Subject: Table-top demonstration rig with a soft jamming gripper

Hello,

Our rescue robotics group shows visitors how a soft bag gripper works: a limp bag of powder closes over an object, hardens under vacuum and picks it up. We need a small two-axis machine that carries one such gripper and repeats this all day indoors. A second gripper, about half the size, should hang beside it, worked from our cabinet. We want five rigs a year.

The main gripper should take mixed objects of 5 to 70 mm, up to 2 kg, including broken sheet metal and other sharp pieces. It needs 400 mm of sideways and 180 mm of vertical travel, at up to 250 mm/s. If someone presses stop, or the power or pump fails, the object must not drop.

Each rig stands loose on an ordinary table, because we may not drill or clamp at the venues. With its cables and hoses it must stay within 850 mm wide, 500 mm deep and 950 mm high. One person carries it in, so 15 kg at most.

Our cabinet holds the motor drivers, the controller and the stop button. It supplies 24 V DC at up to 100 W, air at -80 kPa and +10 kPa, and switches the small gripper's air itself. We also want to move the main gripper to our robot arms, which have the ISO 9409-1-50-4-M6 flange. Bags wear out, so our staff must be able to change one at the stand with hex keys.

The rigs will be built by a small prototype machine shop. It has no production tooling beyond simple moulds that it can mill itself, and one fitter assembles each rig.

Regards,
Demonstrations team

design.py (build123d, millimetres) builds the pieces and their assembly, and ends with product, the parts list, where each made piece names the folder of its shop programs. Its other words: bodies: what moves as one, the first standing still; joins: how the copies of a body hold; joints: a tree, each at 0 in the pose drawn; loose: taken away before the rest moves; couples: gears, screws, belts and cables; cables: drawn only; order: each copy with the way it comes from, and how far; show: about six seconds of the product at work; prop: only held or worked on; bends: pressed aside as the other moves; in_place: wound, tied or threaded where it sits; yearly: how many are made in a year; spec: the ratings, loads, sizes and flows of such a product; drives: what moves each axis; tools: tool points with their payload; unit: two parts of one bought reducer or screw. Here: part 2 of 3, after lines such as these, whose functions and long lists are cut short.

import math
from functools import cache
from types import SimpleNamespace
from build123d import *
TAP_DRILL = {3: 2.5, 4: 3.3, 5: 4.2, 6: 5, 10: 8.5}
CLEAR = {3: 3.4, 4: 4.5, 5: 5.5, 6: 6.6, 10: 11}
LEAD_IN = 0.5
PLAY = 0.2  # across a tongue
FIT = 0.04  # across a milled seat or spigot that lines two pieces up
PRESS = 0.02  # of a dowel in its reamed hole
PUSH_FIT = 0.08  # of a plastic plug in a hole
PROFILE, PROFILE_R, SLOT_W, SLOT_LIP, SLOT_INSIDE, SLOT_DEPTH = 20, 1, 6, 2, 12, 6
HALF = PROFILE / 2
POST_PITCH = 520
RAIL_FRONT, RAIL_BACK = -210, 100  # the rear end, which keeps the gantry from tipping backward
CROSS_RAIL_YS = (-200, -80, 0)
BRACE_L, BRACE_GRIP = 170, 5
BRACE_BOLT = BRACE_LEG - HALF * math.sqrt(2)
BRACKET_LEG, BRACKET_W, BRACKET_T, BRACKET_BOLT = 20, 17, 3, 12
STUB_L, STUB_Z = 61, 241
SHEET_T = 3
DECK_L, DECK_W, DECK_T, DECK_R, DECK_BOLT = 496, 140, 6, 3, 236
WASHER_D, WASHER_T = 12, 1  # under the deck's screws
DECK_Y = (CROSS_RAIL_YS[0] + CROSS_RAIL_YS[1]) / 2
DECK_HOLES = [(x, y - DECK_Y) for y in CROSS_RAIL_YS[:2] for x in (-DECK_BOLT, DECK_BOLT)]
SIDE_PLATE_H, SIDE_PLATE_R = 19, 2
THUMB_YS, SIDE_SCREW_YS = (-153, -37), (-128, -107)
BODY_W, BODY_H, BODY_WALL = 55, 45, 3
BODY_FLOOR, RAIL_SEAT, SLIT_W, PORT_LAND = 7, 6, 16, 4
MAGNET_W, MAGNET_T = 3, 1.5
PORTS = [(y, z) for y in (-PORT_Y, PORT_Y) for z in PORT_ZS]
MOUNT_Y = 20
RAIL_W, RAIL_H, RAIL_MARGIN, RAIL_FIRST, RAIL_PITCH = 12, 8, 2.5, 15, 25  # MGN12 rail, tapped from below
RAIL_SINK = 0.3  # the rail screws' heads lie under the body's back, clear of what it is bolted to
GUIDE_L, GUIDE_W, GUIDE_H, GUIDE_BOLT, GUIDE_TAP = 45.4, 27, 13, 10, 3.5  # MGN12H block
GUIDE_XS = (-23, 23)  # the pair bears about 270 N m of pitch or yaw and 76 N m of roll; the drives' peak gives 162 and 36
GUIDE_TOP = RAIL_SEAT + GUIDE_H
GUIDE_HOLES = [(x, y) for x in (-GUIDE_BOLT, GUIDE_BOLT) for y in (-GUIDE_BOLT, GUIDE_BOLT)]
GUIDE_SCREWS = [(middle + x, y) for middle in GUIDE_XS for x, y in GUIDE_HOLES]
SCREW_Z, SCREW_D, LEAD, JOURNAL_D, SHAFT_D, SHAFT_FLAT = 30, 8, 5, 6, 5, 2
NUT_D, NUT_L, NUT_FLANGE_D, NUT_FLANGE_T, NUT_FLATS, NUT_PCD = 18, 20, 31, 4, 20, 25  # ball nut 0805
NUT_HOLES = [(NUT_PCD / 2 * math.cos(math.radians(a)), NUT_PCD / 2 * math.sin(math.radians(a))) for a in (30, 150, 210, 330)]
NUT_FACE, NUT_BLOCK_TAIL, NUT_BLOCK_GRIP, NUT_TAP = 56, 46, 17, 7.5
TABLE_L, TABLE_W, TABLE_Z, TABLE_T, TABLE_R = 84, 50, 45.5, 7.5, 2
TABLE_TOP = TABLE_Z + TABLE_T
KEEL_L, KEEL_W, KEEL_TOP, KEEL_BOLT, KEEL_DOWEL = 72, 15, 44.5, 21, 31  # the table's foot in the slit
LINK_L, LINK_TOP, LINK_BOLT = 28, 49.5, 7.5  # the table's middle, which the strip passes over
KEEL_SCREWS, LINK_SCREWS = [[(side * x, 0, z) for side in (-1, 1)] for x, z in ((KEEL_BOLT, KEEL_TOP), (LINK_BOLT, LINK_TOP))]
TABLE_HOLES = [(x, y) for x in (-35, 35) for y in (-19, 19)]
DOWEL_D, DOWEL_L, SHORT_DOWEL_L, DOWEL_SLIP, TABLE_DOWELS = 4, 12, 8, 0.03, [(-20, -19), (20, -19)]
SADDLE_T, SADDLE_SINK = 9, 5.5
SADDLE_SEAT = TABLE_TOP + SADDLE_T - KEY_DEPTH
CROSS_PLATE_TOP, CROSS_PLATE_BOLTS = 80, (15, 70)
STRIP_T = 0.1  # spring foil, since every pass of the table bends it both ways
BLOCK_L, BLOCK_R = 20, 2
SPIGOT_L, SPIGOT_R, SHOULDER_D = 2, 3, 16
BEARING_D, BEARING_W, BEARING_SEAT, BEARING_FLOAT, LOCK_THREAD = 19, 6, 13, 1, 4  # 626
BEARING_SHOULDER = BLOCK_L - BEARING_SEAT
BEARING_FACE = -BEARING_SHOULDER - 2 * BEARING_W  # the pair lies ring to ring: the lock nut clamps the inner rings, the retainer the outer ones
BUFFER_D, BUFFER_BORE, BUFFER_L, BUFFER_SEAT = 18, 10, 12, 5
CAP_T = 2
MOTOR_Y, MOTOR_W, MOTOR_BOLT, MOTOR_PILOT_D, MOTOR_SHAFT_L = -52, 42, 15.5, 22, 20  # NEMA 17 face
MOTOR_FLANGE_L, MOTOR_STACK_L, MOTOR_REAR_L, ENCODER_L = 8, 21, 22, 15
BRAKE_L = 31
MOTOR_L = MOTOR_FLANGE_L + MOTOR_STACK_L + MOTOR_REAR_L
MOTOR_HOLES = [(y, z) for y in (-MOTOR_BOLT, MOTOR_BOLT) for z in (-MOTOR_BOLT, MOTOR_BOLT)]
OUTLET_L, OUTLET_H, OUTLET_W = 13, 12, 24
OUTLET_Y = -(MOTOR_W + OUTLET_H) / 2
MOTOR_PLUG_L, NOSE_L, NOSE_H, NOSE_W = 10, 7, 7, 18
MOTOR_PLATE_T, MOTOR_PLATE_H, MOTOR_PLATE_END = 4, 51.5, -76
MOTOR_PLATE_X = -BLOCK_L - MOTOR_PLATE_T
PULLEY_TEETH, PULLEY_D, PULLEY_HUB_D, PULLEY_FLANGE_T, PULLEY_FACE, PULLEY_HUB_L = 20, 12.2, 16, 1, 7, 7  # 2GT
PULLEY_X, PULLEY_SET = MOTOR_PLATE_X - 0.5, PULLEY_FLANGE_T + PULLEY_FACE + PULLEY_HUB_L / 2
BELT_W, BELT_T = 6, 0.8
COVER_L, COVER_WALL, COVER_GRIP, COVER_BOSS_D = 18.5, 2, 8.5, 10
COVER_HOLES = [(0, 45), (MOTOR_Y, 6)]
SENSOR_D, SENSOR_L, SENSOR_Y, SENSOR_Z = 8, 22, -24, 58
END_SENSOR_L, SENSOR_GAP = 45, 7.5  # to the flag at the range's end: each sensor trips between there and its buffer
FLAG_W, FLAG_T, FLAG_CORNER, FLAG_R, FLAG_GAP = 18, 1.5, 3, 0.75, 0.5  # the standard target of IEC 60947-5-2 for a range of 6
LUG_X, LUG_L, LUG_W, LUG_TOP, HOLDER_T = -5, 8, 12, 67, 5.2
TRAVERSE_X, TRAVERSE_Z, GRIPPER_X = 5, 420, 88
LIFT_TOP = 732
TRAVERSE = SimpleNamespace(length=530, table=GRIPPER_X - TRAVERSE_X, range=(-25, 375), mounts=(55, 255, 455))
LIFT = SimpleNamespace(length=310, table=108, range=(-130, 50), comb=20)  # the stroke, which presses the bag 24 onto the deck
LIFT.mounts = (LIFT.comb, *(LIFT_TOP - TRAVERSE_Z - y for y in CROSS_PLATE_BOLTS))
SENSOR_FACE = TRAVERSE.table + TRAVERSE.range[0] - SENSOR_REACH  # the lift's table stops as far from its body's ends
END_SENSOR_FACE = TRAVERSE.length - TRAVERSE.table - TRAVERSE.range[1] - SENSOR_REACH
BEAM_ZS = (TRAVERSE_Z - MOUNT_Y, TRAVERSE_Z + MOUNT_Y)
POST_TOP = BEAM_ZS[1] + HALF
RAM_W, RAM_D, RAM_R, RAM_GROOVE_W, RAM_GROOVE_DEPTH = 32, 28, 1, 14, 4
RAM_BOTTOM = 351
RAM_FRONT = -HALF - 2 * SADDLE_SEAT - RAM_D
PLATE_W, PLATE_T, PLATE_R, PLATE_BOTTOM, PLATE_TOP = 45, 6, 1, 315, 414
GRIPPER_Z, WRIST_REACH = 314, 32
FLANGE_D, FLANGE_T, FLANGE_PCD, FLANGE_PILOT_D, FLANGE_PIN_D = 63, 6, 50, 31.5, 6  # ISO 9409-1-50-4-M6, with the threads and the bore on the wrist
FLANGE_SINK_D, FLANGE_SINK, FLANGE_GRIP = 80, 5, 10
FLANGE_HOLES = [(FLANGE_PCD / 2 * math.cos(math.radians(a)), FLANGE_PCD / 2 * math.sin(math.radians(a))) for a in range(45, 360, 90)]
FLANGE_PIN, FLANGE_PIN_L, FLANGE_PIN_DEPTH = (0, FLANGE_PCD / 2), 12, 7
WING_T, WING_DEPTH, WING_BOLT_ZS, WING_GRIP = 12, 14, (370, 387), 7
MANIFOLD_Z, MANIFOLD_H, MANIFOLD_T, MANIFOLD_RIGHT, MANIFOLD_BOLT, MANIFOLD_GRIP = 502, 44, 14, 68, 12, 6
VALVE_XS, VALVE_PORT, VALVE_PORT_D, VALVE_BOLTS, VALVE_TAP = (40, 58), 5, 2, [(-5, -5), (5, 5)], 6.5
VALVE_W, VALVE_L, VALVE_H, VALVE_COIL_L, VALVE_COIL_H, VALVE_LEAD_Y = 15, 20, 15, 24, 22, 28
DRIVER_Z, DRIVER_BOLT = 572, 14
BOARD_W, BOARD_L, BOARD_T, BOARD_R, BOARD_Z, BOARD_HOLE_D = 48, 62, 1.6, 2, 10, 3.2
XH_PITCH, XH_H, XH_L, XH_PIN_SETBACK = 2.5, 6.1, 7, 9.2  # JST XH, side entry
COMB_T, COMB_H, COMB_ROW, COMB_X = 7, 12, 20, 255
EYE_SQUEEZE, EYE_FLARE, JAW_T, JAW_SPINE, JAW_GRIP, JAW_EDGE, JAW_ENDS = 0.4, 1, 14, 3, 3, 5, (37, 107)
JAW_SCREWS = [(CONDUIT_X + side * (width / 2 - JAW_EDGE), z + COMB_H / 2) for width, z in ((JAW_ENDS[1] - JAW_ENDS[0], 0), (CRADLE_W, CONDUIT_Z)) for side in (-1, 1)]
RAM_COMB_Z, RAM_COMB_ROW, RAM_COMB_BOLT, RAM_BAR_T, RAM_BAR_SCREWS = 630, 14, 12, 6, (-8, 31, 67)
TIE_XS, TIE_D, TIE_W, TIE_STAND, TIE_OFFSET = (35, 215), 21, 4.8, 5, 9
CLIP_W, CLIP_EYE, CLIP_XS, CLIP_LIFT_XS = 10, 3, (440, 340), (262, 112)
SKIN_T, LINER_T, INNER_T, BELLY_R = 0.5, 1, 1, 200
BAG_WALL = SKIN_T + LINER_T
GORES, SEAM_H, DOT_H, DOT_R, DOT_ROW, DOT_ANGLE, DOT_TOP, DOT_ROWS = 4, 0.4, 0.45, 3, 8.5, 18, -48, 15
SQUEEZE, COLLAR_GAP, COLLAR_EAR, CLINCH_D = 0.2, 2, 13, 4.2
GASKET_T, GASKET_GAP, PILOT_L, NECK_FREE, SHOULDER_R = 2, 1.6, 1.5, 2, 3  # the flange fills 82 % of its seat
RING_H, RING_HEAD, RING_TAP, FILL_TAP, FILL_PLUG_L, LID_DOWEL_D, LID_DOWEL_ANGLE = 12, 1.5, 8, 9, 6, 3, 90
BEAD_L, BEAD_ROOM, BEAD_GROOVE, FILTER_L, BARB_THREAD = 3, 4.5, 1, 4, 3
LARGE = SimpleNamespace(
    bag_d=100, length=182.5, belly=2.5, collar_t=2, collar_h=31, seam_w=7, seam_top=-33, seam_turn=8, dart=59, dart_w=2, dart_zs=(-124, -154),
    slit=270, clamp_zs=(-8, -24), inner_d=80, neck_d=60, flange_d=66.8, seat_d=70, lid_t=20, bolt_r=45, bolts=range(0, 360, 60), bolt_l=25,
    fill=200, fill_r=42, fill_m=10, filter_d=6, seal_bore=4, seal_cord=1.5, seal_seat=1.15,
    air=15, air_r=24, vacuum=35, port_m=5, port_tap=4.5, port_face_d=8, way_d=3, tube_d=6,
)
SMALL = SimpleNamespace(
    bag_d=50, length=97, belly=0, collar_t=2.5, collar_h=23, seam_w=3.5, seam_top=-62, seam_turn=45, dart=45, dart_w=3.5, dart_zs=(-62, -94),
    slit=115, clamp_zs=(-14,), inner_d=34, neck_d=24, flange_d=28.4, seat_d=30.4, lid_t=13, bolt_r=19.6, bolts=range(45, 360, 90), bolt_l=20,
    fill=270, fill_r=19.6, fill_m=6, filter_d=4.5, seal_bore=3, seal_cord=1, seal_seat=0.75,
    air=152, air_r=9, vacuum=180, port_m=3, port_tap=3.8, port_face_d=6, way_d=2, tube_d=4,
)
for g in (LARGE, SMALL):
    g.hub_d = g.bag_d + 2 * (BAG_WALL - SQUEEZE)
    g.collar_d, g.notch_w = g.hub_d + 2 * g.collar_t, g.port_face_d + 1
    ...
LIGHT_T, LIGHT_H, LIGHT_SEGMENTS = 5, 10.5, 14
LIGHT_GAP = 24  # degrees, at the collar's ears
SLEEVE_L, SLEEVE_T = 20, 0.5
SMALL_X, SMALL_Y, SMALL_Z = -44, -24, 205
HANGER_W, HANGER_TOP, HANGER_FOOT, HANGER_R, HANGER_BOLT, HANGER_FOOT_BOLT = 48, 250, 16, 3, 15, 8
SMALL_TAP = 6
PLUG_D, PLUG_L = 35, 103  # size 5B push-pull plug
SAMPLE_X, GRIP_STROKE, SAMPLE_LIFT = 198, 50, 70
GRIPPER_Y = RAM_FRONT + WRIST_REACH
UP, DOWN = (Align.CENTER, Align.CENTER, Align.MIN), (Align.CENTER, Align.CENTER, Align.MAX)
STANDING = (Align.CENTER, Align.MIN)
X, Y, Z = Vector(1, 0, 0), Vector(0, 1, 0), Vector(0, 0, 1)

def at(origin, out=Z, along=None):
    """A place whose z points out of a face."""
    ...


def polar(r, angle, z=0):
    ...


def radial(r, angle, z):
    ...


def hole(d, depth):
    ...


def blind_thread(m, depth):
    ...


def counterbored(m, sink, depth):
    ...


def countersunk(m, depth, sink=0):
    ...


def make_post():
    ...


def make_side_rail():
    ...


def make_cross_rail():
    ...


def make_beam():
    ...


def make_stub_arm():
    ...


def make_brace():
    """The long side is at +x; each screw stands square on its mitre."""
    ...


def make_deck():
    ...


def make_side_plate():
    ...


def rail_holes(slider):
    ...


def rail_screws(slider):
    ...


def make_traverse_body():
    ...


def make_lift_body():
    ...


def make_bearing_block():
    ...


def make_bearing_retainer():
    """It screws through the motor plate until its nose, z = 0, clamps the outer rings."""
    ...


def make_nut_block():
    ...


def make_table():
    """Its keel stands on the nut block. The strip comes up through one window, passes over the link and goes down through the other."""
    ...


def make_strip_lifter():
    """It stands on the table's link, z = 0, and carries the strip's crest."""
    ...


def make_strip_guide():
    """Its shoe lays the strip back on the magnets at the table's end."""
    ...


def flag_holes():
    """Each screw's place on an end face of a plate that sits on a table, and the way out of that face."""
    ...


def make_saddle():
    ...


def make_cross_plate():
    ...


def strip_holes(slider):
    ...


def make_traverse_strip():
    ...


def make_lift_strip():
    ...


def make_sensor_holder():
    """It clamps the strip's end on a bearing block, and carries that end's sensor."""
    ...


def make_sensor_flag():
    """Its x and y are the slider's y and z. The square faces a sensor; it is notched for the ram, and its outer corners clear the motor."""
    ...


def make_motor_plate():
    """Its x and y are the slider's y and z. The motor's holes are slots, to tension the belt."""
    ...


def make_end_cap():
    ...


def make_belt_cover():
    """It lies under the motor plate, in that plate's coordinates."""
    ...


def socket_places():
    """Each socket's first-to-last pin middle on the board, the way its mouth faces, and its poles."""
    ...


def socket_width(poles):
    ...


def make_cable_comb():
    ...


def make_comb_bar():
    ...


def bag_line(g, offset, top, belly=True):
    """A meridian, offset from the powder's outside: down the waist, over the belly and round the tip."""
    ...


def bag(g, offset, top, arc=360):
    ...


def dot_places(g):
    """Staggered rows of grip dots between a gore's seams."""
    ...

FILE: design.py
def gore_form(g, wall=0):
    """A gore's outside, or with its wall its inside: a quarter of the bag, with a seam allowance along each edge, a dart and the dots."""
    (dart_top, dart_bottom), offset, corner = g.dart_zs, BAG_WALL - wall, (Align.MIN, Align.MIN, Align.MAX)
    with BuildPart() as ribs:
        Box(g.bag_d, g.seam_w / 2 - wall, 2 * g.length, align=corner)
        Box(g.seam_w / 2 - wall, g.bag_d, 2 * g.length, align=corner)
        with Locations(Pos(0, 0, dart_top - wall) * Rot(0, 0, g.dart)):
            Box(g.bag_d, g.dart_w - 2 * wall, dart_top - dart_bottom - 2 * wall, align=(Align.MIN, Align.CENTER, Align.MAX))
        add(bag(g, offset + SEAM_H, g.seam_top - wall, 360 / GORES), mode=Mode.INTERSECT)
    with BuildPart() as form:
        add(bag(g, offset, g.bag_top, 360 / GORES))
        add(ribs.part)
        if g is LARGE:
            with Locations(*dot_places(g)):
                Sphere(DOT_R - wall)
    return form.part


def skin(g):
    """One gore of cut-resistant knit; its hem turns in over the liner's bead, into the ring's groove. Its stitched seams and its dart are drawn as low ribs"""
    with BuildPart() as gore:
        add(gore_form(g))
        add(gore_form(g, SKIN_T), mode=Mode.SUBTRACT)
        with BuildSketch(Plane.XZ):
            with Locations((g.hem_r, g.bag_top)):
                Rectangle(g.bag_d / 2 + BAG_WALL - g.hem_r, SKIN_T, align=Align.MIN)
        revolve(axis=Axis.Z, revolution_arc=360 / GORES)
    return gore.part


def liner_room(g):
    """The liner's inside, narrowed at the mouth by the sealing bead."""
    with BuildPart() as room:
        add(bag(g, 0, g.bag_top - BEAD_L))
        with Locations((0, 0, g.bag_top)):
            Cylinder(g.bag_d / 2 - BEAD_GROOVE - SQUEEZE, BEAD_L, align=DOWN)
    return room.part


def liner(g):
    """The airtight bag, which the knit shields from edges."""
    with BuildPart() as membrane:
        add(bag(g, LINER_T, g.bag_top))
        add(liner_room(g), mode=Mode.SUBTRACT)
    return membrane.part


def gasket_top(g):
    return g.pilot_z + (GASKET_T - GASKET_GAP) / 2


def inner_bag(g, wall=0):
    """The inner membrane's outside, or with its wall its inside: neck, shoulder at 45 degrees, and bag."""
    neck, r = g.neck_d / 2 - wall, g.inner_d / 2 - wall
    high = g.ring_z - RING_H - NECK_FREE - wall * math.tan(math.pi / 8)
    low = high - (r - neck)
    with BuildPart() as solid:
        with BuildSketch(Plane.XZ) as half:
            with BuildLine():
                add(bag_line(g, r - g.bag_d / 2, low, belly=False))
                Polyline((0, g.tip_z - r), (0, gasket_top(g)), (neck, gasket_top(g)), (neck, high), (r, low))
            make_face()
            fillet([half.vertices().sort_by_distance((*corner, 0))[0] for corner in ((neck, high), (r, low))], SHOULDER_R)
        revolve(axis=Axis.Z)
    return solid.part


def inner_membrane(g):
    """Its flange is the gasket between the lid's pilot and the ring."""
    with BuildPart() as membrane:
        add(inner_bag(g))
        with Locations((0, 0, gasket_top(g))):
            Cylinder(g.flange_d / 2, GASKET_T, align=DOWN)
        add(inner_bag(g, INNER_T), mode=Mode.SUBTRACT)
    return membrane.part


def powder(g):
    with BuildPart() as fill:
        add(bag(g, 0, g.ring_z - RING_H))
        add(inner_bag(g), mode=Mode.SUBTRACT)
    return fill.part


def collar_ear(g):
    """How many degrees from the slit the band's round ends, and how far out the flat of an ear begins. Between them lie a flat and a bend, each of one thickness."""
    t, reach = g.collar_t, g.hub_d / 2 + 2 * g.collar_t
    angle = math.atan2(t, reach) + math.asin((COLLAR_GAP / 2 + 2 * t) / math.hypot(reach, t))
    return math.degrees(angle), reach * math.cos(angle) + t * math.sin(angle)


def clamp_places(g, side):
    """The holes on the outer face of one ear."""
    return [at((side * (COLLAR_GAP / 2 + g.collar_t), collar_ear(g)[1] + COLLAR_EAR / 2, z), side * X) for z in g.clamp_zs]


def collar(g):
    """A slit band, its ears at +y. Drawn shut on the lid, it squeezes skin and liner onto the ring; slackened, it drops off past the barbs."""
    (angle, root), r, x = collar_ear(g), (g.hub_d + g.collar_t) / 2, (COLLAR_GAP + g.collar_t) / 2
    with BuildPart() as band:
        with BuildSketch():
            with BuildLine():
                hoop = ThreePointArc(polar(r, 90 + angle), (0, -r), polar(r, 90 - angle))
                for end, side in ((0, -1), (1, 1)):
                    flat = Line(hoop @ end, hoop @ end + side * g.collar_t * (hoop % end))
                    TangentArc(flat @ 1, (side * x, root), tangent=flat % 1)
                    Line((side * x, root), (side * x, root + COLLAR_EAR))
            trace(line_width=g.collar_t)
        extrude(amount=-g.collar_h, dir=Z)
        for side, d in ((1, CLEAR[3]), (-1, CLINCH_D)):
            with Locations(*clamp_places(g, side)):
                hole(d, g.collar_t)
        with BuildSketch(*[Plane(polar(g.collar_d / 2, a + 90 - g.slit), polar(1, a + 180 - g.slit), polar(1, a + 90 - g.slit)) for a in (g.air, g.vacuum)]):
            SlotCenterToCenter(-2 * g.port_z, g.notch_w, rotation=90)
        extrude(amount=-2 * g.collar_t, mode=Mode.SUBTRACT)
    return band.part


def lid(g):
    """The air port opens inside the inner membrane; the vacuum port goes down through an O-ring to the filter. A dowel lets it on one way only."""
    with BuildPart() as disc:
        Cylinder(g.hub_d / 2, g.lid_t, align=DOWN)
        Cylinder((g.seat_d - FIT) / 2, -g.pilot_z, align=DOWN)
        rims = disc.edges().filter_by(GeomType.CIRCLE).sort_by(Axis.Z)
        chamfer([rims[0], rims[-1]], LEAD_IN)
        with Locations(*[polar(g.bolt_r, a) for a in g.bolts]):
            countersunk(3, g.lid_t)
        with Locations(polar(g.fill_r, g.fill)):
            hole(CLEAR[g.fill_m], g.lid_t)
        with Locations(at(polar(g.bolt_r, LID_DOWEL_ANGLE, g.ring_z), -Z)):
            hole(LID_DOWEL_D + DOWEL_SLIP, SHORT_DOWEL_L / 2 + 1)
        for angle, r, z in ((g.air, g.air_r, g.pilot_z), (g.vacuum, g.bolt_r, g.ring_z)):
            with Locations(radial(g.hub_d / 2, angle, g.port_z)):
                hole(g.port_face_d, g.hub_d / 2 - g.port_r)
            with Locations(radial(g.port_r, angle, g.port_z)):
                hole(g.port_m, g.port_tap)
                hole(TAP_DRILL[g.port_m], g.port_r - r + g.way_d)
            with Locations(at(polar(r, angle, z), -Z)):
                hole(g.way_d, g.port_z - z)
    return disc.part


def ring(g):
    """The liner's bead sits in its groove, the inner membrane's flange in its seat. The filling hole has a plug, outside every seal."""
    outside, bore, seat = g.bag_d / 2, (g.neck_d + PLAY) / 2, g.seat_d / 2
    floor, groove = -PILOT_L - GASKET_GAP, -RING_HEAD - BEAD_ROOM
    with BuildPart() as body:
        with BuildSketch(Plane.XZ):
            with Locations((0, g.ring_z)):
                Polygon((outside, 0), (seat, 0), (seat, floor), (bore + LEAD_IN, floor), (bore, floor - LEAD_IN), (bore, LEAD_IN - RING_H),
                        (bore + LEAD_IN, -RING_H), (outside - LEAD_IN, -RING_H), (outside, LEAD_IN - RING_H), (outside, groove), (outside - BEAD_GROOVE, groove),
                        (outside - BEAD_GROOVE, -RING_HEAD), (outside, -RING_HEAD), align=None)
        revolve(axis=Axis.Z)
        with Locations(*[polar(g.bolt_r, a, g.ring_z) for a in g.bolts]):
            blind_thread(3, RING_TAP)
        with Locations(polar(g.bolt_r, LID_DOWEL_ANGLE, g.ring_z)):
            hole(LID_DOWEL_D - PRESS, SHORT_DOWEL_L / 2)
        with Locations(polar(g.fill_r, g.fill, g.ring_z)):
            blind_thread(g.fill_m, FILL_TAP)
        with Locations(polar(g.bolt_r, g.vacuum, g.ring_z)):
            hole(g.seal_d, g.seal_seat)
            hole(g.way_d, RING_H)
        with Locations(at(polar(g.bolt_r, g.vacuum, g.ring_z - RING_H), -Z)):
            hole(g.filter_d, FILTER_L)
    return body.part


def make_large_skin():
    return skin(LARGE)


def make_small_skin():
    return skin(SMALL)


def make_large_liner():
    return liner(LARGE)


def make_small_liner():
    return liner(SMALL)


def make_large_inner_membrane():
    return inner_membrane(LARGE)


def make_small_inner_membrane():
    return inner_membrane(SMALL)


def make_large_collar():
    return collar(LARGE)


def make_small_collar():
    return collar(SMALL)


def make_large_ring():
    return ring(LARGE)


def make_small_ring():
    return ring(SMALL)


def make_large_lid():
    """The tool's side of the flange, sunk in its top: spigot, pin and four clearance holes."""
    with BuildPart() as disc:
        add(lid(LARGE))
        hole(FLANGE_SINK_D, FLANGE_SINK)
        Cylinder((FLANGE_PILOT_D - FIT) / 2, FLANGE_SINK, align=DOWN)
        chamfer(disc.faces().group_by(Axis.Z)[-1].sort_by(SortBy.AREA)[0].edges(), LEAD_IN)
        with Locations(*[at((x, y, LARGE.pilot_z), -Z) for x, y in FLANGE_HOLES]):
            counterbored(6, -LARGE.pilot_z - FLANGE_SINK - FLANGE_GRIP, -LARGE.pilot_z)
        with Locations((*FLANGE_PIN, -FLANGE_SINK)):
            hole(FLANGE_PIN_D - PRESS, FLANGE_PIN_DEPTH)
    return disc.part


def make_small_lid():
    with BuildPart() as disc:
        add(lid(SMALL))
        with Locations((-HANGER_FOOT_BOLT, 0), (HANGER_FOOT_BOLT, 0)):
            blind_thread(3, SMALL_TAP)
    return disc.part


def make_hanger():
    """A bent angle; its foot lies on the small gripper, z = 0."""
    back, top = -HALF - SMALL_Y, HANGER_TOP - SMALL_Z
    with BuildPart() as hanger:
        with BuildSketch(Plane.YZ) as angle:
            Polygon((-HANGER_FOOT, 0), (back, 0), (back, top), (back - SHEET_T, top), (back - SHEET_T, SHEET_T), (-HANGER_FOOT, SHEET_T), align=None)
            fillet(angle.vertices().sort_by_distance((back, 0, 0))[0], HANGER_R + SHEET_T)
            fillet(angle.vertices().sort_by_distance((back - SHEET_T, SHEET_T, 0))[0], HANGER_R)
        extrude(amount=HANGER_W / 2, both=True)
        fillet(hanger.edges().filter_by(Axis.Z).group_by(Axis.Y)[0] + hanger.edges().filter_by(Axis.Y).group_by(Axis.Z)[-1], SIDE_PLATE_R)
        with Locations((-HANGER_FOOT_BOLT, 0, SHEET_T), (HANGER_FOOT_BOLT, 0, SHEET_T)):
            hole(CLEAR[3], SHEET_T)
        with Locations(*[at((x, back, STUB_Z - SMALL_Z), Y) for x in (-HANGER_BOLT, HANGER_BOLT)]):
            hole(CLEAR[4], SHEET_T)
    return hanger.part


# ---------------------------------------------------------------- bought parts


def hexagon(across_flats):
    with BuildSketch() as sketch:
        RegularPolygon(across_flats / 2, 6, major_radius=False)
    return sketch.sketch


def key_socket(across_flats, top, depth):
    extrude(Pos(0, 0, top) * hexagon(across_flats), -depth, mode=Mode.SUBTRACT)


def turned(*corners):
    """A solid of revolution about z from its corners (radius, z)."""
    with BuildPart() as solid:
        with BuildSketch(Plane.XZ):
            Polygon(*corners, align=None)
        revolve(axis=Axis.Z)
    return solid.part


def shank(m, length):
    return [(0, -length), (0.38 * m, -length), (m / 2, 0.12 * m - length)]


@cache
def cap_screw(m, length):
    head, key = {3: (5.5, 2.5), 4: (7, 3), 5: (8.5, 4), 6: (10, 5)}[m]
    with BuildPart() as screw:
        add(turned(*shank(m, length), (m / 2, 0), (head / 2, 0), (head / 2, 0.9 * m), (0.45 * head, m), (0, m)))
        key_socket(key, m, 0.55 * m)
    return screw.part


@cache
def button_screw(m, length):
    head, height, key = {3: (5.7, 1.65, 2), 4: (7.6, 2.2, 2.5), 5: (9.5, 2.75, 3)}[m]
    with BuildPart() as screw:
        add(turned(*shank(m, length), (m / 2, 0), (head / 2, 0), (head / 2, 0.15 * height), (0.45 * head, 0.4 * height), (0.2 * head, height), (0, height)))
        key_socket(key, height, 0.6 * height)
    return screw.part


@cache
def countersunk_screw(m, length):
    head, key = 2.24 * m, {3: 2, 4: 2.5}[m]
    with BuildPart() as screw:
        add(turned(*shank(m, length), (m / 2, (m - head) / 2), (head / 2, 0), (0, 0)))
        key_socket(key, 0, 0.44 * m)
    return screw.part


def grub_screw(m, length):
    with BuildPart() as screw:
        add(turned(*shank(m, length), (m / 2, 0), (0, 0)))
        key_socket(m / 2, 0, 0.4 * length)
    return screw.part


def make_deck_screw():
    """z = 0 is the underside of its captive washer."""
    with BuildPart() as screw:
        Cylinder(WASHER_D / 2, WASHER_T, align=UP)
        with Locations((0, 0, WASHER_T)):
            add(button_screw(4, 12))
    return screw.part


def make_clinch_nut():
    return turned((1.5, -0.9), (CLINCH_D / 2, -0.9), (CLINCH_D / 2, 0), (3.15, 0), (3.15, 1.5), (1.5, 1.5))


def o_ring(g):
    with BuildPart() as seal:
        Torus((g.seal_bore + g.seal_cord) / 2, g.seal_cord / 2)
    return seal.part


def make_tapping_screw():
    with BuildPart() as screw:
        add(turned((0, -9.5), (0.3, -9.5), (1.45, -7.2), (1.45, 0), (2.75, 0), (2.75, 1.4), (1.8, 2.4), (0, 2.4)))
        with Locations((0, 0, 2.4)), PolarLocations(0, 2, angular_range=180):
            Box(2.8, 0.6, 1.2, align=DOWN, mode=Mode.SUBTRACT)
    return screw.part


def make_thumb_screw():
    with BuildPart() as screw:
        add(turned(*shank(4, 8), (2, 0), (4, 0), (4, 8), (7.5, 8), (8, 8.5), (8, 11), (7.5, 11.5), (0, 11.5)))
        with Locations((0, 0, 8)), PolarLocations(8.2, 24):
            Cylinder(0.5, 3.5, align=UP, mode=Mode.SUBTRACT)
    return screw.part


def make_lock_nut():
    with BuildPart() as nut:
        extrude(hexagon(10), 3)
        add(turned((3, 0), (5, 0), (5.8, 0.6), (5.8, 2.4), (5, 3), (3, 3)), mode=Mode.INTERSECT)
    return nut.part


def dowel(d, length):
    return turned((0, 0), (0.4 * d, 0), (d / 2, 0.1 * d), (d / 2, length - 0.1 * d), (0.4 * d, length), (0, length))


def tube(bore, outside, length):
    return turned((bore / 2, 0), (outside / 2, 0), (outside / 2, length), (bore / 2, length))


def make_slot_nut():
    """z = 0 is the profile's face; x runs along the slot."""
    right = [(3.4, -5.3), (5.7, -3), (5.7, -SLOT_LIP), (2.9, -SLOT_LIP), (2.9, -0.6)]
    with BuildPart() as nut:
        with BuildSketch(Plane.YZ):
            Polygon(*right, *[(-y, z) for y, z in right[::-1]], align=None)
        extrude(amount=5, both=True)
        hole(4, SLOT_DEPTH)
    return nut.part


def make_corner_bracket():
    with BuildPart() as bracket:
        with BuildSketch(Plane.YZ):
            Polygon((0, 0), (BRACKET_LEG, 0), (BRACKET_LEG, BRACKET_T), (BRACKET_T, BRACKET_LEG), (0, BRACKET_LEG), align=None)
        extrude(amount=BRACKET_W / 2, both=True)
        with Locations((0, BRACKET_T, BRACKET_T)):
            Box(BRACKET_W - 2 * BRACKET_T, BRACKET_LEG, BRACKET_LEG, align=(Align.CENTER, Align.MIN, Align.MIN), mode=Mode.SUBTRACT)
        with Locations((0, BRACKET_BOLT, BRACKET_T), at((0, BRACKET_T, BRACKET_BOLT), Y)):
            hole(CLEAR[4], BRACKET_T)
    return bracket.part


def make_cable_tie():
    """A saddle round its screw, and the tie drawn tight beside it."""
    with BuildPart() as tie:
        with BuildSketch():
            with Locations((-TIE_OFFSET / 2, 0)):
                RectangleRounded(TIE_OFFSET + HALF, HALF, 2)
            Circle(CLEAR[4] / 2, mode=Mode.SUBTRACT)
        extrude(amount=SHEET_T)
        with Locations((-TIE_OFFSET, 0)):
            Box(TIE_W + 2, HALF, TIE_STAND, align=UP)
        with BuildSketch(Plane.YZ.offset(-TIE_OFFSET)):
            with Locations((0, TIE_STAND + TIE_D / 2)):
                Circle(TIE_D / 2 + 1.2)
                Circle(TIE_D / 2, mode=Mode.SUBTRACT)
        extrude(amount=TIE_W / 2, both=True)
    return tie.part


def make_cable_clip():
    """Its sticky foot is z = 0, and its eye lies along x."""
    with BuildPart() as clip:
        Box(CLIP_W, CLIP_W, 1, align=UP)
        with BuildSketch(Plane.YZ):
            with Locations((0, CLIP_EYE)):
                Circle(CLIP_EYE - 0.3)
                Circle(CLIP_EYE / 2, mode=Mode.SUBTRACT)
                Rectangle(0.6 * CLIP_EYE, CLIP_EYE, align=STANDING, mode=Mode.SUBTRACT)
        extrude(amount=CLIP_W / 4, both=True)
    return clip.part


def make_tube_sleeve():
    """It holds the large gripper's two tubes side by side."""
    with BuildPart() as sleeve:
        with BuildSketch():
            SlotCenterToCenter(LARGE.tube_d, LARGE.tube_d + 2 * SLEEVE_T)
            SlotCenterToCenter(LARGE.tube_d, LARGE.tube_d, mode=Mode.SUBTRACT)
        extrude(amount=SLEEVE_L / 2, both=True)
    return sleeve.part


def magnet_strip(slider):
    with BuildPart() as strip:
        Box(slider.length, MAGNET_W, MAGNET_T, align=(Align.MIN, Align.CENTER, Align.MAX))
    return strip.part


def make_profile_cap():
    """The ribs on its pin are 0.4 over the core hole and are drawn crushed"""
    with BuildPart() as cap:
        with BuildSketch():
            RectangleRounded(PROFILE, PROFILE, PROFILE_R)
        extrude(amount=2)
        Cylinder((TAP_DRILL[5] + PUSH_FIT) / 2, 5, align=DOWN)
    return cap.part


def guide_rail(slider):
    with BuildPart() as rail:
        with Locations((slider.length / 2, 0, RAIL_SEAT)):
            Box(slider.length - 2 * RAIL_MARGIN, RAIL_W, RAIL_H, align=UP)
            with Locations((0, -RAIL_W / 2, RAIL_H - 3), (0, RAIL_W / 2, RAIL_H - 3)):
                Box(slider.length, 2, 2, mode=Mode.SUBTRACT)
        with Locations(*[(x, 0, RAIL_SEAT + RAIL_H) for x in rail_holes(slider)]):
            hole(4, RAIL_H)
    return rail.part


def make_guide_block():
    with BuildPart() as block:
        with Locations((0, 0, GUIDE_TOP)):
            Box(GUIDE_L, GUIDE_W, GUIDE_H - 3, align=DOWN)
            with Locations(*GUIDE_HOLES):
                hole(3, GUIDE_TAP)
        with Locations((0, 0, RAIL_SEAT)):
            Box(GUIDE_L, RAIL_W + 0.06, RAIL_H + 0.03, align=UP, mode=Mode.SUBTRACT)
            with Locations((0, -RAIL_W / 2, RAIL_H - 3), (0, RAIL_W / 2, RAIL_H - 3)):
                Box(GUIDE_L, 1.94, 1.94)
    return block.part


def along_x(solid):
    """A solid of revolution, laid along x."""
    return solid.rotate(Axis.Y, 90)


def drive_flat(start):
    with Locations((start, 0, SHAFT_FLAT)):
        Box(12, SHAFT_D, SHAFT_D, align=(Align.MIN, Align.CENTER, Align.MIN), mode=Mode.SUBTRACT)


def ball_screw(slider):
    start, far = -BLOCK_L - MOTOR_SHAFT_L, slider.length + BEARING_SHOULDER + BEARING_FLOAT
    steps = [(SHAFT_D, start, BEARING_FACE - LOCK_THREAD), (JOURNAL_D, BEARING_FACE - LOCK_THREAD, -BEARING_SHOULDER), (SCREW_D, -BEARING_SHOULDER, far), (JOURNAL_D, far, far + BEARING_W + LOCK_THREAD)]
    with BuildPart() as screw:
        add(along_x(turned((0, start), *[(d / 2, x) for d, *ends in steps for x in ends], (0, steps[-1][2]))))
        drive_flat(start)
    return screw.part


def make_ball_nut():
    with BuildPart() as nut:
        with BuildSketch(Plane.YZ):
            Circle(NUT_FLANGE_D / 2)
            Rectangle(NUT_FLANGE_D, NUT_FLATS, mode=Mode.INTERSECT)
            with Locations(*NUT_HOLES):
                Circle(CLEAR[3] / 2, mode=Mode.SUBTRACT)
        extrude(amount=NUT_FLANGE_T)
        with Locations(at((0, 0, 0), X)):
            Cylinder(NUT_D / 2 - 0.01, NUT_L, align=DOWN)
        with Locations(at((NUT_FLANGE_T, 0, 0), X)):
            hole(SCREW_D + 0.06, NUT_L + NUT_FLANGE_T)
    return nut.part


def motor_slice(start, length, corner, bore):
    with BuildPart() as part:
        with BuildSketch(Plane.YZ.offset(start)) as square:
            Rectangle(MOTOR_W, MOTOR_W)
            chamfer(square.vertices(), corner)
            Circle(bore / 2, mode=Mode.SUBTRACT)
        extrude(amount=length)
    return part.part


def make_motor_flange():
    with BuildPart() as flange:
        add(motor_slice(0, MOTOR_FLANGE_L, 3, SHAFT_D + 0.06))
        add(along_x(turned((4, -2), (MOTOR_PILOT_D / 2, -2), (MOTOR_PILOT_D / 2, 0), (4, 0))))
        with Locations(*[at((0, y, z), -X) for y, z in MOTOR_HOLES]):
            hole(3, 5)
        with Locations((0, 0, MOTOR_W / 2)):
            hole(5, 2)
    return flange.part


def make_motor_stator():
    return motor_slice(MOTOR_FLANGE_L, MOTOR_STACK_L, 5, MOTOR_PILOT_D + 0.4)


def make_motor_rear():
    return motor_slice(MOTOR_L - MOTOR_REAR_L, MOTOR_REAR_L, 4, SHAFT_D + 0.06)


def make_motor_brake():
    return motor_slice(MOTOR_L, BRAKE_L, 4, SHAFT_D + 1)

def plug_nose(width):
    """One corner is cut off, as a key."""
    with BuildPart() as nose:
        with BuildSketch(Plane.YZ.offset(-OUTLET_L)) as keyed:
            with Locations((OUTLET_Y, 0)):
                Rectangle(NOSE_H, width)
            chamfer(keyed.vertices().sort_by_distance((0, width, 0))[0], 2)
        extrude(amount=NOSE_L)
    return nose.part


def make_motor_plug():
    with BuildPart() as plug:
        with BuildSketch(Plane.YZ.offset(-OUTLET_L)):
            with Locations((OUTLET_Y, 0)):
                RectangleRounded(OUTLET_H - 1, OUTLET_W, 2)
        extrude(amount=-MOTOR_PLUG_L)
        add(plug_nose(NOSE_W + PUSH_FIT))
    return plug.part


def make_motor_encoder():
    """The sensor's cap, with the socket for the motor's cable."""
    with BuildPart() as cap:
        add(motor_slice(0, ENCODER_L - 2, 4, 2 * SHAFT_D))
        with BuildSketch(Plane.YZ.offset(ENCODER_L - 2)) as end:
            Rectangle(MOTOR_W, MOTOR_W)
            chamfer(end.vertices(), 4)
        extrude(amount=2, taper=30)
        with BuildSketch(Plane.XY):
            y = -MOTOR_W / 2
            Polygon((-OUTLET_L, y), (-OUTLET_L, y - OUTLET_H), (2, y - OUTLET_H), (ENCODER_L - 2, y - 3), (ENCODER_L - 2, y), align=None)
        extrude(amount=OUTLET_W / 2, both=True)
        add(plug_nose(NOSE_W), mode=Mode.SUBTRACT)
    return cap.part


def motor_rotor(tail):
    r, core, first, last = SHAFT_D / 2, MOTOR_PILOT_D / 2, MOTOR_FLANGE_L + PLAY, MOTOR_FLANGE_L + MOTOR_STACK_L - PLAY
    with BuildPart() as rotor:
        add(along_x(turned((0, -MOTOR_SHAFT_L), (r, -MOTOR_SHAFT_L), (r, first), (core, first), (core, last), (r, last), (r, tail), (0, tail))))
        drive_flat(-MOTOR_SHAFT_L)
    return rotor.part


def make_pulley():
    """Its flange's face is x = 0, and its hub points to -x."""
    r, hub, teeth_end = PULLEY_D / 2, PULLEY_HUB_D / 2, -PULLEY_FLANGE_T - PULLEY_FACE
    with BuildPart() as pulley:
        add(along_x(turned((SHAFT_D / 2, 0), (SHAFT_D / 2, teeth_end - PULLEY_HUB_L), (hub, teeth_end - PULLEY_HUB_L), (hub, teeth_end), (r, teeth_end), (r, -PULLEY_FLANGE_T), (hub, -PULLEY_FLANGE_T), (hub, 0))))
        with BuildSketch(Plane.YZ.offset(teeth_end)):
            with PolarLocations(r - 0.2, PULLEY_TEETH):
                Circle(0.55)
        extrude(amount=PULLEY_FACE, mode=Mode.SUBTRACT)
        with Locations((-PULLEY_SET, 0, hub)):
            hole(3, hub)
    return pulley.part


def make_belt():
    with BuildPart() as belt:
        with BuildSketch(Plane.YZ):
            SlotCenterToCenter(-MOTOR_Y, PULLEY_D + 2 * BELT_T)
            SlotCenterToCenter(-MOTOR_Y, PULLEY_D, mode=Mode.SUBTRACT)
        extrude(amount=BELT_W / 2, both=True)
    return belt.part


def barrel_sensor(length):
    """Its face is x = 0; rings part its cap and its cable end from the barrel."""
    r = SENSOR_D / 2
    with BuildPart() as sensor:
        add(along_x(turned((0, 0), (0, -length), (r - 1, -length), (r, 1 - length), (r, -0.5), (r - 0.5, 0))))
        with Locations(*[at((x, 0, 0), X) for x in (-4, 4 - length)]):
            add(tube(SENSOR_D - 1, SENSOR_D, 1), mode=Mode.SUBTRACT)
    return sensor.part


def barb(g, body=0):
    """z = 0 is its sealing face; the barb stands in the tube's bore. A check valve is the same with a longer body."""
    m, neck, collar_top, tip = g.port_m, g.tube_d / 3, 3.5 + body, 12 + body
    with BuildPart() as fitting:
        add(turned((0, -BARB_THREAD), (m / 2, -BARB_THREAD), (m / 2, 0), (m / 2 + 1, 0), (m / 2 + 1, collar_top), (neck, collar_top), (neck, tip - 3), (neck + 0.4, tip - 3), (neck - 0.2, tip), (0, tip)))
        extrude(Pos(0, 0, collar_top) * hexagon(m + 2), 2)
        with Locations((0, 0, tip)):
            hole(m / 2, tip + g.port_tap)
    return fitting.part


def make_valve():
    with BuildPart() as valve:
        Box(VALVE_W, VALVE_L, VALVE_H, align=UP)
        with Locations((0, (VALVE_L + VALVE_COIL_L) / 2, 1)):
            Box(VALVE_W, VALVE_COIL_L, VALVE_COIL_H, align=UP)
        with Locations((0, VALVE_LEAD_Y, VALVE_COIL_H + 1)):
            Box(9, 8, 6, align=UP)
        with Locations(*[(x, y, VALVE_H) for x, y in VALVE_BOLTS]):
            hole(CLEAR[3], VALVE_H)
        with Locations(at((0, -VALVE_PORT, 0), -Z), at((0, VALVE_PORT, 0), -Z)):
            hole(VALVE_PORT_D, VALVE_H / 2)
    return valve.part


def xh_socket(poles):
    """Its pins stand on the origin, and its mouth faces +y."""
    with BuildPart() as socket:
        with Locations((0, XH_PIN_SETBACK, 0)):
            Box(socket_width(poles), XH_PIN_SETBACK + 1, XH_H, align=(Align.CENTER, Align.MAX, Align.MIN))
        with Locations((0, XH_PIN_SETBACK, 1)):
            Box(socket_width(poles) - 2, XH_L - 1, XH_H - 2, align=(Align.CENTER, Align.MAX, Align.MIN), mode=Mode.SUBTRACT)
        with GridLocations(XH_PITCH, 0, poles, 1):
            Box(0.64, 0.64, 3.4, align=DOWN)
    return socket.part


def xh_plug(poles):
    with BuildPart() as plug:
        with Locations((0, XH_PIN_SETBACK - XH_L + 1, 1)):
            Box(socket_width(poles) - 2 + PUSH_FIT, XH_L + 4, XH_H - 2, align=(Align.CENTER, Align.MIN, Align.MIN))
    return plug.part


def make_light_ring():
    inside = LARGE.collar_d / 2
    with BuildPart() as light:
        with BuildSketch(Plane.XZ) as band:
            with Locations((inside, 0)):
                Rectangle(LIGHT_T, LIGHT_H, align=Align.MIN)
            fillet(band.vertices().group_by(Axis.X)[-1], LIGHT_T / 2)
        revolve(axis=Axis.Z)
        with PolarLocations(inside + LIGHT_T, LIGHT_SEGMENTS, 180 / LIGHT_SEGMENTS):
            Box(0.8, 1.5, 2 * LIGHT_H, mode=Mode.SUBTRACT)
        with Locations((inside + LIGHT_T, 0, LIGHT_H / 2)):
            Box(8, 10, 6)
        with BuildSketch():
            Polygon((0, 0), *[polar(2 * inside, LARGE.slit + side * LIGHT_GAP / 2) for side in (-1, 1)], align=None)
        extrude(amount=LIGHT_H, mode=Mode.SUBTRACT)
    return light.part


def make_slot_cover():
    with BuildPart() as strip:
        Box(RAM_GROOVE_W, RAM_GROOVE_DEPTH - 1, MANIFOLD_Z - MANIFOLD_H / 2 - PLATE_TOP - 1, align=(Align.CENTER, Align.MAX, Align.MIN))
    return strip.part


def make_base_plug():
    """The loom enters its collet at z = 0."""
    r, shell = PLUG_D / 2, PLUG_L - 25
    with BuildPart() as plug:
        add(turned((0, 0), (r - 3, 0), (r - 2, 18), (r, 20), (r, shell), (r - 3.5, shell), (r - 3.5, PLUG_L), (r - 5, PLUG_L), (r - 5, shell + 10), (0, shell + 10)))
        with Locations((r - 3.5, 0, shell)):
            Box(2, 3, 20, align=UP)
    return plug.part


def make_sample_jug():
    belly = [(16, 0), (28, 10), (31.5, 23), (27, 40), (17, 56), (11, 78)]
    with BuildPart() as jug:
        with BuildSketch(Plane.XZ):
            with BuildLine():
                Spline(*belly)
                Polyline(belly[-1], (0, belly[-1][1]), (0, 0), belly[0])
            make_face()
        revolve(axis=Axis.Z)
        for (x0, z0, r0), (x1, z1, r1) in (((24, 26, 7), (29, 70, 3.5)), ((-23, 28, 6), (-30, 45, 2.5))):
            with Locations(at((x0, 0, z0), (x1 - x0, 0, z1 - z0))):
                Cone(r0, r1, math.hypot(x1 - x0, z1 - z0), align=UP)
        with Locations((31, 0, 72)):
            Sphere(6)
        with BuildSketch(Plane.XZ):
            with BuildLine():
                inside = [(r - 2, max(z, 2)) for r, z in belly]
                Spline(*inside)
                Polyline(inside[-1], (0, inside[-1][1]), (0, 2), inside[0])
            make_face()
        revolve(axis=Axis.Z, mode=Mode.SUBTRACT)
        with Locations(at((2, -4, 68), (0.35, -0.75, 0.55))):
            Cylinder(21, 20, align=UP, mode=Mode.SUBTRACT)
    return jug.part


# ---------------------------------------------------------------- places

TRAVERSE.place = at((TRAVERSE_X, -HALF, TRAVERSE_Z), -Y, X)
LIFT.place = at((GRIPPER_X, -HALF - SADDLE_SEAT, LIFT_TOP), -Y, -Z)
SLIDERS = (TRAVERSE, LIFT)
for s in SLIDERS:
    s.far = s.place * Pos(s.length, 0, 0) * Rot(0, 0, 180)
    s.slide = s.place * Pos(s.table, 0, 0)
    s.axis = s.place * Pos(0, 0, SCREW_Z)
    s.motor = s.place * Pos(-BLOCK_L, MOTOR_Y, SCREW_Z)
    s.plate = s.place * at((MOTOR_PLATE_X, 0, 0), X, Y)
    s.pulleys = [s.axis * Pos(PULLEY_X, y, 0) for y in (0, MOTOR_Y)]
    s.bearings = [s.axis * at((x, 0, 0), X) for x in (BEARING_FACE, -BEARING_SHOULDER - BEARING_W, s.length + BEARING_SHOULDER + BEARING_FLOAT)]
    s.ends = (s.place, s.far)
    s.sensor, s.end_sensor = s.place * Pos(SENSOR_FACE, SENSOR_Y, SENSOR_Z), s.far * Pos(END_SENSOR_FACE, SENSOR_Y, SENSOR_Z)
TRAVERSE.encoder = TRAVERSE.motor * Pos(MOTOR_L + BRAKE_L, 0, 0)
LIFT.encoder = LIFT.motor * Pos(MOTOR_L + BRAKE_L, 0, 0) * Rot(90, 0, 0)
LARGE.place, SMALL.place = Pos(GRIPPER_X, GRIPPER_Y, GRIPPER_Z), Pos(SMALL_X, SMALL_Y, SMALL_Z)
GRIPPERS = (LARGE, SMALL)
for g in GRIPPERS:
    g.ports = [g.place * radial(g.port_r, a, g.port_z) for a in (g.vacuum, g.air)]
    g.gores = [g.place * Rot(0, 0, g.seam_turn + a) for a in range(0, 360, 360 // GORES)]
    g.band = g.place * Rot(0, 0, g.slit - 90)
WRIST = LARGE.place * Pos(0, 0, -FLANGE_SINK)
SLEEVE = at((177, -122, 414), 4 * X - 5 * Z, Y)
WING_PLACE = Pos(GRIPPER_X + RAM_W / 2, RAM_FRONT + WING_DEPTH, RAM_BOTTOM)
COMBS = [at((COMB_X, 0, POST_TOP), Z, X), at((GRIPPER_X, -HALF - SADDLE_SEAT, LIFT_TOP - LIFT.comb), Y, X)]
CLIPS = [TRAVERSE.place * at((x, 0, 0), -Z, -X) for x in CLIP_XS] + [LIFT.place * at((x, BODY_W / 2, BODY_H / 2), Y, -X) for x in CLIP_LIFT_XS]
SIDES = ((0, -X), (POST_PITCH, X))
DECK = Pos(POST_PITCH / 2, DECK_Y, PROFILE)
SAMPLE = Pos(SAMPLE_X, GRIPPER_Y, PROFILE + DECK_T)
LOOM_X, LOOM_Y, PLUG_Y = -37, 24, 85


def on_ram(z):
    return at((GRIPPER_X, RAM_FRONT, z), -Y, X)


MANIFOLD, DRIVER, RAM_COMB = on_ram(MANIFOLD_Z), on_ram(DRIVER_Z), on_ram(RAM_COMB_Z)
MANIFOLD_PORTS = [MANIFOLD * at((x, side * MANIFOLD_H / 2, MANIFOLD_T / 2), side * Y) for side in (1, -1) for x in VALVE_XS]
VALVES = [MANIFOLD * Pos(x, 0, MANIFOLD_T) for x in VALVE_XS]
SOCKETS = [DRIVER * Pos(x, y, BOARD_Z + BOARD_T) * Rot(0, 0, 90 - 90 * way) for (x, y), way, _ in socket_places()]

# Each brace: the inner corner that it spans, and the way that it leans out
BRACES = [(Vector(x, -HALF, PROFILE), -Y) for x, _ in SIDES] + [(Vector(x, 0, PROFILE) - HALF * out, -out) for x, out in SIDES]
# Slot nuts, by what they hold: each place lies on the profile's face, with x along the slot
BRACE_SEATS = [seat for corner, out in BRACES for seat in (at(corner + BRACE_BOLT * Z, out, Z), at(corner + BRACE_BOLT * out, Z, out))]
BRACKET_SEATS = [seat for x, _ in SIDES for seat in (at((x, HALF, PROFILE + BRACKET_BOLT), Y, Z), at((x, HALF + BRACKET_BOLT, PROFILE), Z, Y))]
THUMB_SEATS = [at(Vector(x, y, HALF) + HALF * out, out, Y) for x, out in SIDES for y in THUMB_YS]
SIDE_SEATS = [at(Vector(x, y, HALF) + HALF * out, out, Y) for x, out in SIDES for y in SIDE_SCREW_YS]
DECK_SEATS = [DECK * Pos(x, y, 0) for x, y in DECK_HOLES]
HANGER_SEATS = [at((SMALL_X + x, -HALF, STUB_Z), -Y, X) for x in (-HANGER_BOLT, HANGER_BOLT)]
COMB_SEATS = [comb * Pos(x, 0, 0) for comb in COMBS for x in (-MOUNT_Y, MOUNT_Y)]
TIE_SEATS = [at((x, HALF, BEAM_ZS[0]), Y, X) for x in TIE_XS]
SUNK = HALF - SLOT_DEPTH

if __name__ == "__main__":
    post, side_rail, cross_rail, beam, brace, side_plate = make_post(), make_side_rail(), make_cross_rail(), make_beam(), make_brace(), make_side_plate()
    slot_nut, corner_bracket, profile_cap, thumb_screw, comb = make_slot_nut(), make_corner_bracket(), make_profile_cap(), make_thumb_screw(), make_cable_comb()
    bearing_block, nut_block, table, motor_plate, end_cap = make_bearing_block(), make_nut_block(), make_table(), make_motor_plate(), make_end_cap()
    belt_cover, sensor_holder, limit_sensor, end_sensor = make_belt_cover(), make_sensor_holder(), barrel_sensor(SENSOR_L), barrel_sensor(END_SENSOR_L)
    retainer, buffer, sensor_flag = make_bearing_retainer(), tube(BUFFER_BORE, BUFFER_D, BUFFER_L), make_sensor_flag()
    strip_lifter, strip_guide, comb_bar, cable_clip, deck_screw = make_strip_lifter(), make_strip_guide(), make_comb_bar(), make_cable_clip(), make_deck_screw()
    large_skin, small_skin, clinch_nut = make_large_skin(), make_small_skin(), make_clinch_nut()
    keel_dowel, lid_dowel = dowel(DOWEL_D, SHORT_DOWEL_L), dowel(LID_DOWEL_D, SHORT_DOWEL_L)
    traverse_magnet, lift_magnet = magnet_strip(TRAVERSE), magnet_strip(LIFT)
    guide_block, ball_nut, lock_nut, pulley, belt, set_screw = make_guide_block(), make_ball_nut(), make_lock_nut(), make_pulley(), make_belt(), grub_screw(3, 5)
    motor_flange, motor_stator, motor_rear, motor_encoder, motor_plug = make_motor_flange(), make_motor_stator(), make_motor_rear(), make_motor_encoder(), make_motor_plug()
    inner_ring, outer_ring, insert = tube(JOURNAL_D, 10.2, BEARING_W), tube(10.8, BEARING_D, BEARING_W), turned((1.5, 0), (1.5, -4), (2, -4), (2, 0))
    table_dowel, large_barb, small_barb, valve, tapping_screw = dowel(DOWEL_D, DOWEL_L), barb(LARGE), barb(SMALL), make_valve(), make_tapping_screw()
    output_socket, output_plug, cable_tie = xh_socket(2), xh_plug(2), make_cable_tie()
    assembly = Compound(children=[
        *[at((x, RAIL_FRONT, HALF), Y, -out) * side_rail for x, out in SIDES],  # Side rail
        *[at((HALF, y, HALF), X, Y) * cross_rail for y in CROSS_RAIL_YS],  # Cross rail
        *[at((x, 0, PROFILE), Z, -out) * post for x, out in SIDES],  # Post
        *[at((HALF, 0, z), X, Y) * beam for z in BEAM_ZS],  # Beam
        at((-HALF, 0, STUB_Z), -X, Y) * make_stub_arm(),  # Stub arm-1
        *[at(corner + BRACE_BOLT * out, Z - out, Z + out) * Pos(0, 0, -HALF) * brace for corner, out in BRACES],  # Brace
        *[Pos(x, HALF, PROFILE) * corner_bracket for x, _ in SIDES],  # Corner bracket
        *[at((x, y, HALF), out, X) * profile_cap for x, _ in SIDES for y, out in ((RAIL_FRONT, -Y), (RAIL_BACK, Y))],  # Profile cap
        *[Pos(x, 0, POST_TOP) * profile_cap for x, _ in SIDES],  # Profile cap
        at((-HALF - STUB_L, 0, STUB_Z), -X, Y) * profile_cap,  # Profile cap-7
        *[at(Vector(x, 0, HALF) + HALF * out, out, Y) * side_plate for x, out in SIDES],  # Side plate
        DECK * make_deck(),  # Deck-1
        *[at(Vector(x, y, HALF) + SUNK * out, out) * cap_screw(5, 25) for x, out in SIDES for y in CROSS_RAIL_YS],  # Frame screw
        *[at(Vector(x, 0, z) + SUNK * out, out) * cap_screw(5, 25) for x, out in SIDES for z in BEAM_ZS],  # Frame screw
        at((SUNK, 0, STUB_Z), X) * cap_screw(5, 25),  # Frame screw-11
        *[seat * slot_nut for seat in BRACE_SEATS + BRACKET_SEATS + THUMB_SEATS + SIDE_SEATS + DECK_SEATS + HANGER_SEATS + COMB_SEATS[:2] + TIE_SEATS],  # Slot nut
        *[seat * Pos(0, 0, BRACE_GRIP) * cap_screw(4, 10) for seat in BRACE_SEATS],  # Brace screw
        *[seat * Pos(0, 0, SHEET_T) * cap_screw(4, 8) for seat in BRACKET_SEATS + SIDE_SEATS + HANGER_SEATS + TIE_SEATS],  # Slot screw
        *[seat * Pos(0, 0, SHEET_T) * thumb_screw for seat in THUMB_SEATS],  # Thumb screw
        *[seat * Pos(0, 0, DECK_T) * deck_screw for seat in DECK_SEATS],  # Deck screw
        *[place * comb for place in COMBS],  # Cable comb
        *[place * comb_bar for place in COMBS],  # Comb bar
        *[place * at((x, COMB_ROW + JAW_GRIP, z), Y) * tapping_screw for place in COMBS for x, z in JAW_SCREWS],  # Bar screw
        *[place * cable_clip for place in CLIPS],  # Cable clip
        *[seat * cable_tie for seat in TIE_SEATS],  # Cable tie
        *[seat * Pos(0, 0, COMB_T) * cap_screw(4, 12) for seat in COMB_SEATS],  # Comb screw
        *[at((TRAVERSE_X + x, SUNK, z), Y) * cap_screw(4, 20) for z in BEAM_ZS for x in TRAVERSE.mounts],  # Beam screw
        at((LOOM_X, PLUG_Y, PLUG_D / 2), Y) * make_base_plug(),  # Base plug-1

        TRAVERSE.place * make_traverse_body(),  # Traverse body-1
        LIFT.place * make_lift_body(),  # Lift body-1
        TRAVERSE.place * guide_rail(TRAVERSE),  # Traverse rail-1
        LIFT.place * guide_rail(LIFT),  # Lift rail-1
        *[TRAVERSE.slide * Pos(x, 0, 0) * guide_block for x in GUIDE_XS],  # Traverse guide block
        *[LIFT.slide * Pos(x, 0, 0) * guide_block for x in GUIDE_XS],  # Lift guide block
        *[TRAVERSE.place * Pos(0, side * (SLIT_W + MAGNET_W) / 2, BODY_H) * traverse_magnet for side in (-1, 1)],  # Traverse magnet strip
        *[LIFT.place * Pos(0, side * (SLIT_W + MAGNET_W) / 2, BODY_H) * lift_magnet for side in (-1, 1)],  # Lift magnet strip
        *[TRAVERSE.place * at((x, 0, RAIL_SINK), -Z) * countersunk_screw(4, 12) for x in rail_screws(TRAVERSE)],  # Traverse rail screw
        *[LIFT.place * at((x, 0, RAIL_SINK), -Z) * countersunk_screw(4, 12) for x in rail_screws(LIFT)],  # Lift rail screw
        TRAVERSE.axis * ball_screw(TRAVERSE),  # Traverse ball screw-1
        LIFT.axis * ball_screw(LIFT),  # Lift ball screw-1
        TRAVERSE.slide * Pos(NUT_FACE, 0, SCREW_Z) * ball_nut,  # Traverse ball nut-1
        LIFT.slide * Pos(NUT_FACE, 0, SCREW_Z) * ball_nut,  # Lift ball nut-1
        *[s.slide * nut_block for s in SLIDERS],  # Nut block
        *[s.slide * Pos(x, y, GUIDE_TOP + NUT_BLOCK_GRIP) * cap_screw(3, 20) for s in SLIDERS for x, y in GUIDE_SCREWS],  # Guide screw
        *[s.slide * at((NUT_FACE + NUT_FLANGE_T, y, SCREW_Z + z), X) * cap_screw(3, 10) for s in SLIDERS for y, z in NUT_HOLES],  # Flange screw
        *[s.place * bearing_block for s in SLIDERS],  # Drive block
        *[s.far * bearing_block for s in SLIDERS],  # End block
        *[end * at((SPIGOT_L - BUFFER_SEAT, 0, SCREW_Z), X) * buffer for s in SLIDERS for end in s.ends],  # Buffer
        *[place * inner_ring for s in SLIDERS for place in s.bearings],  # Bearing inner ring
        *[place * outer_ring for s in SLIDERS for place in s.bearings],  # Bearing outer ring
        *[s.bearings[0] * retainer for s in SLIDERS],  # Bearing retainer
        *[place * lock_nut for s in SLIDERS for place in (s.bearings[0] * Rot(180, 0, 0), s.bearings[2] * Pos(0, 0, BEARING_W))],  # Lock nut
        *[s.plate * motor_plate for s in SLIDERS],  # Motor plate
        *[s.far * at((-BLOCK_L - CAP_T, 0, 0), X, Y) * end_cap for s in SLIDERS],  # End cap
        *[end * at((-BLOCK_L - t, y, z), -X) * cap_screw(4, 35) for s in SLIDERS for end, t in ((s.place, MOTOR_PLATE_T), (s.far, CAP_T)) for y, z in PORTS],  # Block screw
        TRAVERSE.motor * motor_flange,  # Traverse motor flange-1
        TRAVERSE.motor * motor_stator,  # Traverse stator-1
        TRAVERSE.motor * motor_rear,  # Traverse motor rear-1
        TRAVERSE.motor * make_motor_brake(),  # Traverse brake-1
        TRAVERSE.encoder * motor_encoder,  # Traverse encoder-1
        TRAVERSE.motor * motor_rotor(MOTOR_L + BRAKE_L + 5),  # Traverse rotor-1
        LIFT.motor * motor_flange,  # Lift motor flange-1
        LIFT.motor * motor_stator,  # Lift stator-1
        LIFT.motor * motor_rear,  # Lift motor rear-1
        LIFT.motor * make_motor_brake(),  # Lift brake-1
        LIFT.encoder * motor_encoder,  # Lift encoder-1
        LIFT.motor * motor_rotor(MOTOR_L + BRAKE_L + 5),  # Lift rotor-1
        *[s.encoder * motor_plug for s in SLIDERS],  # Motor plug
        *[s.motor * at((-MOTOR_PLATE_T, y, z), -X) * cap_screw(3, 8) for s in SLIDERS for y, z in MOTOR_HOLES],  # Motor screw
        *[place * pulley for s in SLIDERS for place in s.pulleys],  # Pulley
        *[place * Pos(-PULLEY_SET, 0, SHAFT_FLAT + 5) * set_screw for s in SLIDERS for place in s.pulleys],  # Set screw
        *[s.pulleys[0] * Pos(-PULLEY_FLANGE_T - PULLEY_FACE / 2, MOTOR_Y / 2, 0) * belt for s in SLIDERS],  # Belt
        *[s.plate * belt_cover for s in SLIDERS],  # Belt cover
        *[s.plate * at((x, y, -COVER_GRIP), -Z) * cap_screw(3, 12) for s in SLIDERS for x, y in COVER_HOLES],  # Cover screw
        *[s.slide * table for s in SLIDERS],  # Table
        *[s.slide * Pos(place) * countersunk_screw(4, 10) for s in SLIDERS for place in KEEL_SCREWS],  # Table screw
        *[s.slide * Pos(place) * countersunk_screw(4, 14) for s in SLIDERS for place in LINK_SCREWS],  # Link screw
        *[s.slide * Pos(x, 0, KEEL_TOP - SHORT_DOWEL_L) * keel_dowel for s in SLIDERS for x in (-KEEL_DOWEL, KEEL_DOWEL)],  # Keel dowel
        *[s.slide * Pos(x, y, TABLE_TOP - DOWEL_L / 2) * table_dowel for s in SLIDERS for x, y in TABLE_DOWELS],  # Table dowel
        *[s.slide * Pos(0, 0, LINK_TOP) * strip_lifter for s in SLIDERS],  # Strip lifter
        *[s.slide * Rot(0, 0, turn) * strip_guide for s in SLIDERS for turn in (0, 180)],  # Strip guide
        TRAVERSE.place * Pos(0, 0, BODY_H) * make_traverse_strip(),  # Traverse strip-1
        LIFT.place * Pos(0, 0, BODY_H) * make_lift_strip(),  # Lift strip-1
        *[s.place * Pos(0, 0, BODY_H + STRIP_T) * sensor_holder for s in SLIDERS],  # Sensor holder
        *[s.far * Pos(0, 0, BODY_H + STRIP_T) * sensor_holder for s in SLIDERS],  # End holder
        *[s.place * Pos(x, y, BODY_H + STRIP_T + HOLDER_T) * button_screw(3, 10) for s in SLIDERS for x, y in strip_holes(s)],  # Holder screw
        *[end * Pos(LUG_X, SENSOR_Y, LUG_TOP) * insert for s in SLIDERS for end in s.ends],  # Sensor insert
        *[s.sensor * limit_sensor for s in SLIDERS],  # Limit sensor
        *[s.end_sensor * end_sensor for s in SLIDERS],  # End sensor
        *[end * Pos(LUG_X, SENSOR_Y, SENSOR_Z + SENSOR_D / 2 + 5) * set_screw for s in SLIDERS for end in s.ends],  # Sensor screw
        TRAVERSE.slide * Pos(0, 0, TABLE_TOP) * make_cross_plate(),  # Cross plate-1
        LIFT.slide * Pos(0, 0, TABLE_TOP) * make_saddle(),  # Saddle-1
        *[s.slide * Pos(x, y, TABLE_TOP + SADDLE_T - SADDLE_SINK) * cap_screw(4, 10) for s in SLIDERS for x, y in TABLE_HOLES],  # Saddle screw
        *[TRAVERSE.slide * at((x, y, TABLE_TOP), -Z) * countersunk_screw(4, 14) for x in (-MOUNT_Y, MOUNT_Y) for y in CROSS_PLATE_BOLTS],  # Cross plate screw
        *[s.slide * Rot(0, 0, turn) * at((-TABLE_L / 2 - FLAG_T, 0, 0), X, Y) * sensor_flag for s in SLIDERS for turn in (0, 180)],  # Sensor flag
        *[s.slide * at(place + TABLE_TOP * Z + FLAG_T * out, out) * button_screw(3, 6) for s in SLIDERS for place, out in flag_holes()],  # Flag screw
